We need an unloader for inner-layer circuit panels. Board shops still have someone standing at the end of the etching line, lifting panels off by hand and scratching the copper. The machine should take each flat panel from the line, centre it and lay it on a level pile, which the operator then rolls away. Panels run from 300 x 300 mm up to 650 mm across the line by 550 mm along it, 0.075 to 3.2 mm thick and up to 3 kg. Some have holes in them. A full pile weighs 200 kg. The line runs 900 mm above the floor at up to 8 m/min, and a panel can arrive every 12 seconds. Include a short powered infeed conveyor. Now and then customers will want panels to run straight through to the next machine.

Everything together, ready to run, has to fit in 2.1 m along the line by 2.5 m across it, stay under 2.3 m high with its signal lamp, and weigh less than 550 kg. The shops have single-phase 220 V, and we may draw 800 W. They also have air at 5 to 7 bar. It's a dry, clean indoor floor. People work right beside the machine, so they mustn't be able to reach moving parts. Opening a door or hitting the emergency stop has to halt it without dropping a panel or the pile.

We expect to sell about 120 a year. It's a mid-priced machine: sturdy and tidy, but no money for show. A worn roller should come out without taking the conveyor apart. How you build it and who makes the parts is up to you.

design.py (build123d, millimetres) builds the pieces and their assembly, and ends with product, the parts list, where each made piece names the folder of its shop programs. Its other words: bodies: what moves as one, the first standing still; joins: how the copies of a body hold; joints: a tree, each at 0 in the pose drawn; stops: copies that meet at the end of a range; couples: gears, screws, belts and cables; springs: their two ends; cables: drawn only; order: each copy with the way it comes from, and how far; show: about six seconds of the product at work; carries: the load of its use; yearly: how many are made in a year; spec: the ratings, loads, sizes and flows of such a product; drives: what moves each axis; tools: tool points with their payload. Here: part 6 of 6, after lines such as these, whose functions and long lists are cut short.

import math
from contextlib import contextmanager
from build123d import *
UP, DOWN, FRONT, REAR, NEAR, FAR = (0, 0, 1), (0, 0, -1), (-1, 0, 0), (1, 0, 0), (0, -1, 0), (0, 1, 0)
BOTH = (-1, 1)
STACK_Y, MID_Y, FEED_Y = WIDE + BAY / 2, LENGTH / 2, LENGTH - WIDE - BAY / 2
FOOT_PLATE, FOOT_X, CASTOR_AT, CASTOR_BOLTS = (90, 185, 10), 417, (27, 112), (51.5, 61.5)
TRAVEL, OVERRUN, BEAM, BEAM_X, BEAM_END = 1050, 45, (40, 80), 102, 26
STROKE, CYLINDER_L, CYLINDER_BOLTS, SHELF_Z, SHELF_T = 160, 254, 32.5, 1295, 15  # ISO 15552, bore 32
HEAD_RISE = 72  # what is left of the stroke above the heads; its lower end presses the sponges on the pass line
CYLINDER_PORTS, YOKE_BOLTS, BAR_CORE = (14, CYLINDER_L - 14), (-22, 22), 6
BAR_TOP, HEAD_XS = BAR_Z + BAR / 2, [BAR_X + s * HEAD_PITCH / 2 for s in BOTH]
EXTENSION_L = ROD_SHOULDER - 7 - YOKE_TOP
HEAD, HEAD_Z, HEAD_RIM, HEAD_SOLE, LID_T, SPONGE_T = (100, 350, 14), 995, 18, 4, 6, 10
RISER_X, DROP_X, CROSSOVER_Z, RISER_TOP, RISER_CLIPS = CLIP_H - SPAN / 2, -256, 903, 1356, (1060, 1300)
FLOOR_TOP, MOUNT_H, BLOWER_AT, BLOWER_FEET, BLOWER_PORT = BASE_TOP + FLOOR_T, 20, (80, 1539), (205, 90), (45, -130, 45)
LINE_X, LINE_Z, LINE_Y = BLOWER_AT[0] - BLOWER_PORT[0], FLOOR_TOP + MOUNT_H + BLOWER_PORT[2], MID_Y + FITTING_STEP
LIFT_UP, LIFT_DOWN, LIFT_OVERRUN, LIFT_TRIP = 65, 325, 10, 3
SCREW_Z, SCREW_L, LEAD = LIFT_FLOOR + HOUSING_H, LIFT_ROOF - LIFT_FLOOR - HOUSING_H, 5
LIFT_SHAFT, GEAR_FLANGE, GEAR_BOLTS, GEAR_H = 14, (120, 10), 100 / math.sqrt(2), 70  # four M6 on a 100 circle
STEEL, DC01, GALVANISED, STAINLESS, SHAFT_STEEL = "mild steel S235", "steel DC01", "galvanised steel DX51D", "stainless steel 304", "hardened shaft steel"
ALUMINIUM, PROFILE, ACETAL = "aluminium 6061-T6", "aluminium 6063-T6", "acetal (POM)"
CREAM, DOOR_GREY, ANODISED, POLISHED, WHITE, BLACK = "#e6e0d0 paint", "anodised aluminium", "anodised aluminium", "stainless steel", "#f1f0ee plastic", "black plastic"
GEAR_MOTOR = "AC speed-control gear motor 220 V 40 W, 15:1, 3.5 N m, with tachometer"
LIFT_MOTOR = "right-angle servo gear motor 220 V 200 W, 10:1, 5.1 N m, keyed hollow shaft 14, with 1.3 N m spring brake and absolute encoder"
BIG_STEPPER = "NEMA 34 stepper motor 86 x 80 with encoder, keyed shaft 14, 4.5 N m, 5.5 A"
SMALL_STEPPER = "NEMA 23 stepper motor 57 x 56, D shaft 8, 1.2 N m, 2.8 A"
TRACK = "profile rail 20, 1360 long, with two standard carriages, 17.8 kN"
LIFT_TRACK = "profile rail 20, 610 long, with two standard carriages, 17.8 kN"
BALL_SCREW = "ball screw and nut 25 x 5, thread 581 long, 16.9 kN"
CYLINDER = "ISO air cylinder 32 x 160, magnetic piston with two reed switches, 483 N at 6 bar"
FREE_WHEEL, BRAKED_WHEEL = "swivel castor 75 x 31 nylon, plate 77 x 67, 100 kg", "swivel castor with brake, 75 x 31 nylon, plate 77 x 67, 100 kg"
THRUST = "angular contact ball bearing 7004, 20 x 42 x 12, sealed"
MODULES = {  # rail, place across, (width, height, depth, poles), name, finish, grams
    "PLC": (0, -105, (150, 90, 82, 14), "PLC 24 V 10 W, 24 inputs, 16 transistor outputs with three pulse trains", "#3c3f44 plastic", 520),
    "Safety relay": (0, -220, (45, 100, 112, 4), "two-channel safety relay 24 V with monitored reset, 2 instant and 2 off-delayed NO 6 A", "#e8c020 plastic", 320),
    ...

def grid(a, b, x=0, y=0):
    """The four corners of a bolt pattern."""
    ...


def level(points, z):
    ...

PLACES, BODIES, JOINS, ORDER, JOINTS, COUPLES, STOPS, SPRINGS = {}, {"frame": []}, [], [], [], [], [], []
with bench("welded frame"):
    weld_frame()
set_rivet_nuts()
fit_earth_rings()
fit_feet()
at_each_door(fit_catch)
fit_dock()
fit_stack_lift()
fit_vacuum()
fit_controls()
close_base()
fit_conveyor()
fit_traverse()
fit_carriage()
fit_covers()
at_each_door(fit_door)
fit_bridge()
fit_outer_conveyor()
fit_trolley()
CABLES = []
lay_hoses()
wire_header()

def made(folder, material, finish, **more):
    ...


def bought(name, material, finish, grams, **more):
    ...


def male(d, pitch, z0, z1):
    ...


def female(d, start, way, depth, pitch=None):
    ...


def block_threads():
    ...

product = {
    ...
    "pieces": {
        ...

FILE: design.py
        "Traverse motor": bought(BIG_STEPPER, "steel", "black paint", 2400),
        "Traverse motor shaft": bought(BIG_STEPPER, "steel", "ground steel", 95),
        "Centring motor": bought(SMALL_STEPPER, "steel", "black paint", 680),
        "Centring motor shaft": bought(SMALL_STEPPER, "steel", "ground steel", 24),
        "Conveyor motor": bought(GEAR_MOTOR, "die-cast aluminium", "#8d9094 paint", 3700),
        "Conveyor motor shaft": bought(GEAR_MOTOR, "steel", "ground steel", 60),
        "Lift motor": bought(LIFT_MOTOR, "die-cast aluminium", "#8d9094 paint", 2900, threads=[female(6, p, DOWN, GEAR_FLANGE[1]) for p in level(grid(GEAR_BOLTS, GEAR_BOLTS), 0)]),
        "Lift motor shaft": bought(LIFT_MOTOR, "steel", "ground steel", 380),
        "Photo sensor": bought("diffuse photoelectric sensor M12, 24 V, NPN", "brass", "nickel", 22, threads=[male(12, 1, 0, -50)]),
        "Stack sensor": bought("laser diffuse sensor M12, 500 mm, 24 V, NPN", "brass", "nickel", 22, threads=[male(12, 1, 0, -50)]),
        "Home switch": bought("inductive home switch M12, 4 mm, 24 V, NPN", "brass", "nickel", 22, threads=[male(12, 1, 0, -50)]),
        "Limit switch": bought("inductive limit switch M12, 4 mm, 24 V, NPN", "brass", "nickel", 22, threads=[male(12, 1, 0, -50)]),
        "Sensor bracket": made("sensor_bracket", PROFILE, ANODISED),
        "Sensor nut": {"bought": "ISO4035 M12x1"},
        "Rubber buffer": bought("rubber buffer 20 x 25 with stud M6 x 18", "rubber", "black rubber", 16, threads=[male(6, 1, 0, -18)]),
        "Blower nut": {"bought": "ISO7040 M6"},
        "Roller bearing outer": {"bought": "BEARING 6001"},
        "Roller bearing inner": {"bought": "BEARING 6001"},
        "Roller shaft": made("roller_shaft", STAINLESS, POLISHED),
        "Roller circlip": bought("shaft circlip DIN 471 12 x 1, groove 11.5 x 1.1", "spring steel", "blackened steel", 0.5, flexible=True),
        "Short spacer": made("short_spacer", ALUMINIUM, "aluminium"),
        "Long spacer": made("long_spacer", ALUMINIUM, "aluminium"),
        "Roller sleeve": made("roller_sleeve", "PVC", WHITE),
        "Roller collar": made("roller_collar", "PVC", "#2a2a2c plastic"),
        "Belt collar": made("belt_collar", "PVC", "#2a2a2c plastic"),
        "Near rail": made("near_rail", ALUMINIUM, ANODISED),
        "Far rail": made("far_rail", ALUMINIUM, ANODISED),
        "Tie bar": made("tie_bar", ALUMINIUM, ANODISED),
        "Panel stop": made("panel_stop", ALUMINIUM, ANODISED),
        "Stop post": made("stop_post", ALUMINIUM, "aluminium"),
        "Sensor tongue": made("sensor_tongue", ALUMINIUM, ANODISED),
        "Drive plate": made("drive_plate", STEEL, "zinc steel"),
        "Pulley guard": made("pulley_guard", STAINLESS, POLISHED),
        "Pulley hood": made("pulley_hood", STAINLESS, POLISHED),
        "Outer pulley hood": made("outer_pulley_hood", STAINLESS, POLISHED),
        "Belt guard": made("belt_guard", STAINLESS, POLISHED),
        "Outer belt guard": made("outer_belt_guard", STAINLESS, POLISHED),
        "Drive spacer": made("drive_spacer", ALUMINIUM, "aluminium"),
        "Bridge strip": made("bridge_strip", ACETAL, WHITE),
        "Strip bracket": made("strip_bracket", STAINLESS, POLISHED),
        "Centring shaft": made("centring_shaft", SHAFT_STEEL, "ground steel"),
        "Slider bush": bought("linear ball bush 16 x 28 x 37, standard, 774 N", "bearing steel", "ground steel", 70),
        "Clapper bar": made("clapper_bar", ALUMINIUM, ANODISED),
        "Clapper pin": made("clapper_pin", ACETAL, WHITE),
        "Belt dog": made("belt_dog", ALUMINIUM, ANODISED),
        "Centring belt clamp": bought("toothed clamp plate for HTD 5M belt, 9 wide", ALUMINIUM, "aluminium", 12, threads=[female(4, (0, s * 9, 0), UP, 6) for s in BOTH]),
        "Centring motor angle": made("centring_motor_angle", ALUMINIUM, ANODISED),
        "Centring idler angle": made("centring_idler_angle", ALUMINIUM, ANODISED),
        "Idler nut": {"bought": "ISO4032 M8"},
        "Idler washer": {"bought": "ISO7089 M8"},
        "Yellow wheel": made("yellow_wheel", "silicone", "#ffb43c plastic"),
        "Outer rail": made("outer_rail", "PVC", "#6a6468 plastic"),
        "Rail washer": bought("large washer ISO 7093 M6", "stainless steel", POLISHED, 2.8),
        "Wedge washer": bought("large washer ISO 7093 M6", "stainless steel", POLISHED, 2.8),
        "Stand post": made("stand_post", STEEL, CREAM),
        "Stand top rail": made("stand_top_rail", STEEL, CREAM),
        "Stand cross rail": made("stand_cross_rail", STEEL, CREAM),
        "Stand foot plate": made("stand_foot_plate", STEEL, CREAM, threads=[female(16, (0, 0, 0), DOWN, FOOT_PLATE[2])]),
        "Stand lug": made("stand_lug", STEEL, CREAM),
        "Stand end cover": made("stand_end_cover", DC01, CREAM),
        "Beam": made("beam", PROFILE, ANODISED),
        "Slot nut": bought("T-slot nut for profile, slot 8, M6, slide-in, steel", "steel", "zinc steel", 10, threads=[female(6, (0, 0, -1), DOWN, 7)]),
        "Nut strip": made("nut_strip", STEEL, "zinc steel"),
        "Profile rail": bought(TRACK, "bearing steel", "ground steel", 2820),
        "Rail block": bought(TRACK, "bearing steel", "ground steel", 300, threads=block_threads()),
        "Block washer": {"bought": "ISO7089 M5"},
        "Stop block": made("stop_block", ALUMINIUM, ANODISED),
        "Motor plate": made("motor_plate", ALUMINIUM, ANODISED),
        "Jack block": made("jack_block", ALUMINIUM, ANODISED),
        "Idler plate": made("idler_plate", ALUMINIUM, ANODISED),
        "Hanger plate": made("hanger_plate", ALUMINIUM, ANODISED),
        "Clamp pad": made("clamp_pad", ALUMINIUM, ANODISED),
        "Traverse belt clamp": bought("toothed clamp plate for HTD 5M belt, 25 wide", ALUMINIUM, "aluminium", 38),
        "Service arm": made("service_arm", ALUMINIUM, ANODISED),
        "Chain tray": made("chain_tray", GALVANISED, "zinc steel"),
        "Chain end": bought("end bracket with strain relief for drag chain 15 x 20", "PA6", BLACK, 12),
        "Sensor box": bought("sensor distribution box, six M8 sockets, 24 V", "PA6", BLACK, 140),
        "Cylinder shelf": made("cylinder_shelf", ALUMINIUM, ANODISED),
        "Air cylinder": bought(CYLINDER, ALUMINIUM, ANODISED, 660, threads=[female(6, p, UP, 16) for p in level(grid(CYLINDER_BOLTS, CYLINDER_BOLTS), 0)] + [female(9.73, (-23.5, 0, z), REAR, 8, 0.907) for z in CYLINDER_PORTS]),
        "Piston rod": bought(CYLINDER, "steel", "chrome", 260, threads=[male(10, 1.25, -26, -48)]),
        "Flow control": bought("one-way flow control elbow G1/8 for 6 mm tube", "brass", "nickel", 20, threads=[male(9.73, 0.907, 0, -6)]),
        "Rod nut": {"bought": "ISO4035 M10x1.25"},
        "Rod extension": made("rod_extension", STAINLESS, POLISHED, threads=[female(10, (0, 0, EXTENSION_L), DOWN, 20, 1.25), female(8, (0, 0, 0), UP, 20)]),
        "Guide bush": bought("linear ball bush 16 x 28 x 70, long, square flange, 1230 N", "bearing steel", "ground steel", 190),
        "Guide rod": made("guide_rod", SHAFT_STEEL, "ground steel"),
        "Yoke plate": made("yoke_plate", ALUMINIUM, ANODISED),
        "Crossbar": made("crossbar", PROFILE, ANODISED),
        "Crossbar cap": bought("end cap for profile 30 x 30", "PA6", BLACK, 4),
        "Saddle": made("saddle", ALUMINIUM, ANODISED),
        "Star knob": bought("star knob 32, M6x16 stud, DIN 6336", "PA6", BLACK, 16, threads=[male(6, 1, 0, -16)]),
        "Post plate": made("post_plate", ALUMINIUM, ANODISED),
        "Post bush": bought("flanged sintered bush 10 x 16 x 16, flange 22 x 3", "bronze", "bronze", 16),
        "Head post": made("head_post", STAINLESS, POLISHED),
        "Post washer": bought("large washer ISO 7093 M5", "stainless steel", POLISHED, 1.5),
        "Keeper washer": bought("large washer ISO 7093 M5", "stainless steel", POLISHED, 1.5),
        "Head spring": made("head_spring", STAINLESS, POLISHED),
        "Suction body": made("suction_body", ALUMINIUM, ANODISED),
        "Lid gasket": made("lid_gasket", "foam", "#303134 foam"),
        "Suction lid": made("suction_lid", ALUMINIUM, ANODISED),
        "Suction sponge": made("suction_sponge", "foam", "#55565a foam"),
        "Hose socket": made("hose_socket", "PVC", WHITE),
        "Pipe nipple": made("pipe_nipple", "PVC", WHITE),
        "Riser pipe": made("riser_pipe", "PVC", WHITE),
        "Drop pipe": made("drop_pipe", "PVC", WHITE),
        "Floor pipe": made("floor_pipe", "PVC", WHITE),
        "Manifold pipe": made("manifold_pipe", "PVC", WHITE),
        "Pipe elbow": bought("PVC solvent elbow 40, 90 degrees", "PVC", WHITE, 70),
        "Pipe tee": bought("PVC solvent tee 40", "PVC", WHITE, 95),
        "Hose cuff": bought("flexible pipe coupling 40, 44 long", "TPE", "#dcdcde plastic", 28, flexible=True),
        "Hose clip": bought("worm-drive hose clip 40-60, band 9, DIN 3017", "stainless steel", POLISHED, 18),
        "Hose end": bought("smooth cuff, moulded on a wire-ribbed stretch hose 35", "TPE", "#7d7a84 plastic", 12, flexible=True),
        "Hose end clip": bought("worm-drive hose clip 32-50, band 9, DIN 3017", "stainless steel", POLISHED, 17),
        "Hose tail": bought("PVC hose tail, solvent spigot 40, for 35 mm hose", "PVC", WHITE, 34),
        "Riser tail": bought("PVC hose tail, solvent socket 40, for 35 mm hose", "PVC", WHITE, 34),
        "Pipe clamp half": bought("half of a two-screw pipe clamp DIN 3015-1, group 5, for 40 mm", "PP", BLACK, 24),
        "Hose lug": made("hose_lug", STEEL, CREAM),
        "Pipe clip": bought("snap-in pipe clip 40", "PP", WHITE, 12),
        "Blower": bought("side-channel blower 220 V 370 W, 11 kPa, 80 m3/h", "die-cast aluminium", "#a9a7ab paint", 11000),
        "Blower mount": bought("rubber buffer mount 20 x 20 M6, two studs 18 mm", "rubber", "black rubber", 23, threads=[male(6, 1, 0, -18), male(6, 1, MOUNT_H, MOUNT_H + 18)]),
        "Relief valve": bought("in-line vacuum relief valve 40 with unions, set to 8 kPa, with vacuum switch 24 V", "PVC", "grey plastic", 380),
        "Vacuum filter": bought("in-line vacuum filter 40 with unions, 5 micron", "PVC", "grey plastic", 520),
        "Release valve": bought("three-way vacuum release valve 40 with unions, solenoid 24 V 12 W, normally open", "PVC", "grey plastic", 900),
        "Floor plate": made("floor_plate", GALVANISED, "zinc steel"),
        "Lift base": made("lift_base", STEEL, CREAM),
        "Lift top plate": made("lift_top_plate", STEEL, CREAM),
        "Lift column": made("lift_column", ALUMINIUM, ANODISED),
        "Lift track": bought(LIFT_TRACK, "bearing steel", "ground steel", 1270),
        "Lift block": bought(LIFT_TRACK, "bearing steel", "ground steel", 300, threads=block_threads()),
        "Bearing housing": made("bearing_housing", ALUMINIUM, ANODISED),
        "Bearing cap": made("bearing_cap", STEEL, "zinc steel"),
        "Thrust bearing outer": bought(THRUST, "bearing steel", "ground steel", 45),
        "Top bearing outer": {"bought": "BEARING 6004"},
        "Thrust bearing inner": bought(THRUST, "bearing steel", "ground steel", 23),
        "Top bearing inner": {"bought": "BEARING 6004"},
        "Screw lock nut": bought("precision lock nut M20 x 1 with spacer collar", "steel", "black steel", 60, threads=[female(20, (0, 0, -24), UP, 10, 1)]),
        "Screw key": bought("parallel key DIN6885 A 5 x 5 x 20, steel C45", "steel C45", "bright steel", 3.71),
        "Ball screw": bought(BALL_SCREW, "bearing steel", "bright steel", 2260, threads=[male(25, LEAD, 0, SCREW_L), male(20, 1, -53, -38)]),
        "Screw circlip": bought("shaft circlip DIN 471 20 x 1.2, groove 19 x 1.3", "spring steel", "blackened steel", 1.3, flexible=True),
        "Ball nut": bought(BALL_SCREW, "bearing steel", "grey steel", 368, threads=[female(25, (0, 0, -10), UP, 51, LEAD)]),
        "Lift carriage": made("lift_carriage", ALUMINIUM, ANODISED),
        "Nut block": made("nut_block", ALUMINIUM, ANODISED),
        "Switch flag": made("switch_flag", STEEL, "zinc steel"),
        "Lift fork": made("lift_fork", STEEL, CREAM),
        "Fork tread": made("fork_tread", STEEL, CREAM),
        "Fork pin": bought("slotted spring pin ISO 8752 8 x 30", "spring steel", "blackened steel", 7),
        "Fork locator": made("fork_locator", STAINLESS, POLISHED),
        "Deck locator": made("deck_locator", STAINLESS, POLISHED),
        "Stack sensor bracket": made("stack_sensor_bracket", STEEL, "zinc steel"),
        "Pallet": made("pallet", "PP", "#f2eee2 plastic"),
        "Trolley end rail": made("trolley_end_rail", STAINLESS, POLISHED),
        "Trolley side rail": made("trolley_side_rail", STAINLESS, POLISHED),
        "Trolley cross bar": made("trolley_cross_bar", STAINLESS, POLISHED),
        "Trolley post": made("trolley_post", STAINLESS, POLISHED),
        "Deck side rail": made("deck_side_rail", STAINLESS, POLISHED),
        "Deck bar": made("deck_bar", STAINLESS, POLISHED),
        "Deck strut": made("deck_strut", STAINLESS, POLISHED),
        "Trolley skirt": made("trolley_skirt", STAINLESS, POLISHED),
        "Castor pad": made("castor_pad", STAINLESS, POLISHED),
        "Trolley handle": made("trolley_handle", STAINLESS, POLISHED),
        "Tube plug": bought("ribbed plug for square tube 30 x 1.5", "LDPE", BLACK, 5),
        "Handle cap": made("handle_cap", STAINLESS, POLISHED),
        "Braked castor fork": bought(BRAKED_WHEEL, "steel", "black paint", 420),
        "Trolley castor fork": bought(FREE_WHEEL, "steel", "black paint", 370),
        "Braked castor wheel": bought(BRAKED_WHEEL, "PA6", BLACK, 140),
        "Trolley castor wheel": bought(FREE_WHEEL, "PA6", BLACK, 140),
        "Docking wedge": made("docking_wedge", ACETAL, WHITE),
        "Trolley latch magnet": bought("holding electromagnet 30 x 22, 24 V 4 W, 150 N, stud M6", "steel", "zinc steel", 100, threads=[male(6, 1, 0, -16)]),
        "Latch plate": made("latch_plate", "stainless steel 430", POLISHED),
        "Backplate": made("backplate", GALVANISED, "zinc steel"),
        "Control hood": made("control_hood", GALVANISED, "zinc steel"),
        "Entry grommet": bought("snap-in membrane grommet plate for 30 leads, cut-out 122 x 42", "TPE", BLACK, 35),
        "DIN rail": bought("top-hat rail EN 60715 35 x 7.5, 480 long", "steel", "zinc steel", 160),
        "Wiring duct": bought("slotted wiring duct 30 x 50 with lid, 480 long", "PVC", "grey plastic", 150),
        "Cable trunk": bought("cable trunking 50 x 26 with lid, 740 long", "PVC", WHITE, 230),
        "Floor trunk": bought("cable trunking 120 x 60 with lid, 560 long", "PVC", "grey plastic", 420),
        "Traverse driver": bought("closed-loop stepper driver 48 V 8 A", ALUMINIUM, "black paint", 580),
        "Centring driver": bought("stepper driver 48 V 4.2 A", ALUMINIUM, "black paint", 280),
        "Lift driver": bought("servo driver 220 V 200 W with brake output and torque limit", ALUMINIUM, "black paint", 800),
        "Air regulator": bought("filter regulator G1/4 with lockable valve, gauge and pressure switch, 10 bar", "die-cast aluminium", "#c9cbcd paint", 520),
        "Air valve": bought("5/3 exhaust-centre solenoid valve 24 V 3 W on its manifold, with a supply throttle and a pilot check on the lifting port and a 1 bar reducer on the lowering port, the pilot taken ahead of the reducer", "die-cast aluminium", "#c9cbcd paint", 380),
        "Mains isolator": bought("rotary mains isolator 2 pole 250 V 20 A with earth terminal, 22 mm mounting, lockable", "PA6", "#c0281e plastic", 110, threads=[male(22, 1, 0, -16)]),
        "Cable gland": bought("cable gland M20 x 1.5 for 6 to 12 mm cord", "PA6", "grey plastic", 12, threads=[male(20, 1.5, 0, -10)]),
        "Air inlet": bought("bulkhead push-in union M20 x 1.5 for 8 mm tube", "brass", "nickel", 40, threads=[male(20, 1.5, 0, -10)]),
        "Conveyor socket": bought("keyed circular connector 6 + PE, 250 V 5 A: panel socket M20 and plug with cord grip", "PA6", BLACK, 45, threads=[male(20, 1.5, 0, -14)]),
        "Button screw M3x8": {"bought": "ISO7380 M3x8"},
        "Button screw M4x6": {"bought": "ISO7380 M4x6"},
        "Button screw M4x8": {"bought": "ISO7380 M4x8"},
        "Button screw M4x10": {"bought": "ISO7380 M4x10"},
        "Button screw M4x10, thread lock": {"bought": "ISO7380 M4x10"},
        "Button screw M4x12": {"bought": "ISO7380 M4x12"},
        "Button screw M4x12, thread lock": {"bought": "ISO7380 M4x12"},
        "Button screw M4x16": {"bought": "ISO7380 M4x16"},
        "Button screw M4x16, thread lock": {"bought": "ISO7380 M4x16"},
        "Button screw M6x10": {"bought": "ISO7380 M6x10"},
        "Cap screw M4x10, thread lock": {"bought": "ISO4762 M4x10"},
        "Cap screw M4x12, thread lock": {"bought": "ISO4762 M4x12"},
        "Cap screw M4x16, thread lock": {"bought": "ISO4762 M4x16"},
        "Cap screw M4x25, thread lock": {"bought": "ISO4762 M4x25"},
        "Cap screw M5x10, thread lock": {"bought": "ISO4762 M5x10"},
        "Cap screw M5x12, thread lock": {"bought": "ISO4762 M5x12"},
        "Cap screw M5x18": {"bought": "ISO4762 M5x18"},
        "Cap screw M5x18, thread lock": {"bought": "ISO4762 M5x18"},
        "Cap screw M5x20, thread lock": {"bought": "ISO4762 M5x20"},
        "Cap screw M5x25, thread lock": {"bought": "ISO4762 M5x25"},
        "Cap screw M5x30, thread lock": {"bought": "ISO4762 M5x30"},
        "Cap screw M5x50, thread lock": {"bought": "ISO4762 M5x50"},
        "Cap screw M6x12": {"bought": "ISO4762 M6x12"},
        "Cap screw M6x12, thread lock": {"bought": "ISO4762 M6x12"},
        "Cap screw M6x16": {"bought": "ISO4762 M6x16"},
        "Cap screw M6x20": {"bought": "ISO4762 M6x20"},
        "Cap screw M6x20, thread lock": {"bought": "ISO4762 M6x20"},
        "Cap screw M6x25, thread lock": {"bought": "ISO4762 M6x25"},
        "Cap screw M6x30, thread lock": {"bought": "ISO4762 M6x30"},
        "Cap screw M6x40, thread lock": {"bought": "ISO4762 M6x40"},
        "Cap screw M6x45": {"bought": "ISO4762 M6x45"},
        "Cap screw M6x45, thread lock": {"bought": "ISO4762 M6x45"},
        "Cap screw M6x50, thread lock": {"bought": "ISO4762 M6x50"},
        "Cap screw M6x55, thread lock": {"bought": "ISO4762 M6x55"},
        "Cap screw M6x70, thread lock": {"bought": "ISO4762 M6x70"},
        "Cap screw M6x80, thread lock": {"bought": "ISO4762 M6x80"},
        "Cap screw M8x12, thread lock": {"bought": "ISO4762 M8x12"},
        "Cap screw M8x25, thread lock": {"bought": "ISO4762 M8x25"},
        "Cap screw M8x35, thread lock": {"bought": "ISO4762 M8x35"},
        "Cap screw M8x45, thread lock": {"bought": "ISO4762 M8x45"},
        "Cap screw M10x30, thread lock": {"bought": "ISO4762 M10x30"},
        "Cap screw M10x35, thread lock": {"bought": "ISO4762 M10x35"},
        "Countersunk screw M5x12, thread lock": {"bought": "ISO10642 M5x12"},
        "Countersunk screw M5x20, thread lock": {"bought": "ISO10642 M5x20"},
        "Rivet 3x3": {"bought": "RIVET 3x3"},
        "Set screw M5x6, thread lock": {"bought": "ISO4026 M5x6"},
        "Set screw M5x10, thread lock": {"bought": "ISO4026 M5x10"},
        **{piece: bought(name, "PC-ABS V0", finish, grams) for piece, (_, _, _, name, finish, grams) in MODULES.items()},
    },
    "bodies": BODIES,
    "joins": JOINS,
    "joints": JOINTS,
    "stops": STOPS,
    "couples": COUPLES,
    "springs": SPRINGS,
    "drives": [
        {"joint": "traverse", "by": ["Traverse motor-1", "Traverse motor shaft-1"], "rated": 118, "peak": 200, "speed": 800},
        {"joint": "head lift", "by": ["Air cylinder-1", "Piston rod-1"], "rated": 290, "peak": 415, "speed": 300},
        {"joint": "stack lift", "by": ["Lift motor-1", "Lift motor shaft-1"], "rated": 5000, "peak": 7000, "speed": 20, "brake": True},
        {"joint": "centring", "by": ["Centring motor-1", "Centring motor shaft-1"], "rated": 35, "peak": 70, "speed": 200},
        {"joint": "rollers", "by": ["Conveyor motor-1", "Conveyor motor shaft-1"], "rated": 2.4, "peak": 3.5, "speed": 478},
        {"joint": "outer rollers", "by": ["Conveyor motor-2", "Conveyor motor shaft-2"], "rated": 2.4, "peak": 3.5, "speed": 306},
    ],
    "tools": [{"on": "Suction sponge-1", "at": [HEAD_XS[0], FEED_Y, HEAD_Z - SPONGE_T], "payload_kg": 3}],
    "carries": [{"on": ["Pallet-1"], "newtons": 2000}],
    # Supply rails
    #   220 V AC, 3.6 A: cord, isolator, breakers. The drive contactor feeds all motors but the blower.
    #   Earth: cord to the earth terminals, and from them to backplate, frame, covers and mains motors, and through the plug to the outer motor and its stand.
    #   48 V DC, 5 A: motor supply, behind the drive contactor, to both stepper drivers.
    #   24 V DC, 5 A: control supply, to PLC, safety relay, screen, sensors, valves, coils and tower.
    # Loads and inputs
    #   Traverse stepper 5.5 A and its encoder: traverse driver 8 A, 8 and 5 mm leads up the trunk.
    #   Centring stepper 2.8 A: centring driver 4.2 A, 6 mm lead. Its home switch: terminal row to PLC, 4 mm lead.
    #   Lift servo 200 W, brake and encoder: lift driver, 8 and 5 mm leads. Its two limit switches: terminal row to PLC, 4 mm leads.
    #   Conveyor motors 40 W: solid-state conveyor relays and the speed controllers on fascia and inlet panel, 7 and 8 mm leads.
    #   Blower 370 W: blower contactor and terminal row, 8 mm lead. Release valve and vacuum switch: terminal row to PLC, 5 and 4 mm leads.
    #   Head cylinder: air valve on two PLC outputs, two 6 mm tubes through the drag chain, with the lead of its reed switches. It lowers on 1 bar: 80 N and the heads' 62 N.
    #   Full line pressure opens the pilot check for lowering, and a supply throttle sets the speed of lifting.
    #   Traverse switches, reed switches and tower: sensor box, 8 mm multicore to the terminal row. Screen, start and stop buttons: PLC, 6 mm leads.
    #   Entry, arrival, stack and trolley sensors and the trolley magnet: terminal row to PLC, 4 mm leads. Air pressure switch: terminal row to PLC, 6 mm lead.
    #   The rollers run on past the arrival sensor for a fifth of the time that the panel took from the entry sensor, which lays it against the panel stop at any speed.
    #   Emergency stop and six door contacts: safety relay. At once it takes the 24 V off the air valve, which vents the lowering side, and tells the PLC, which brakes
    #   every axis; 0.3 s later it drops the drive contactor, and the lift brake closes. Suction stays on. Only the white button resets it.
    "cables": CABLES,
    "order": ORDER,
    # The PLC lowers the heads only at the two ends of the traverse, and only while the fingers stand wider than the heads.
    "show": [
        {"move": {"rollers": 720, "outer rollers": 460, "stack lift": 30}, "seconds": 1.5, "steady": True},
        {"move": {"centring": 110}, "seconds": 0.6},
        {"move": {"centring": 0, "head lift": STROKE - HEAD_RISE}, "seconds": 0.6},
        {"move": {"head lift": -HEAD_RISE}, "seconds": 0.6},
        {"move": {"traverse": TRAVEL, "stack lift": LIFT_UP}, "seconds": 1.8},
        {"move": {"head lift": STROKE - HEAD_RISE}, "seconds": 0.6},
        {"move": {"head lift": -HEAD_RISE}, "seconds": 0.6},
        {"move": {"traverse": 0, "stack lift": LIFT_UP - 30}, "seconds": 1.6},
    ],
    "spec": {"grams": 480000, "volts": 220, "watts": 800,
             "flows": [{"of": "air", "bar": 0.1, "in": [RISER_X, MID_Y, RISER_TOP - 5], "out": [LINE_X, BLOWER_AT[1] + BLOWER_PORT[1], LINE_Z], "bore": 30}]},
}
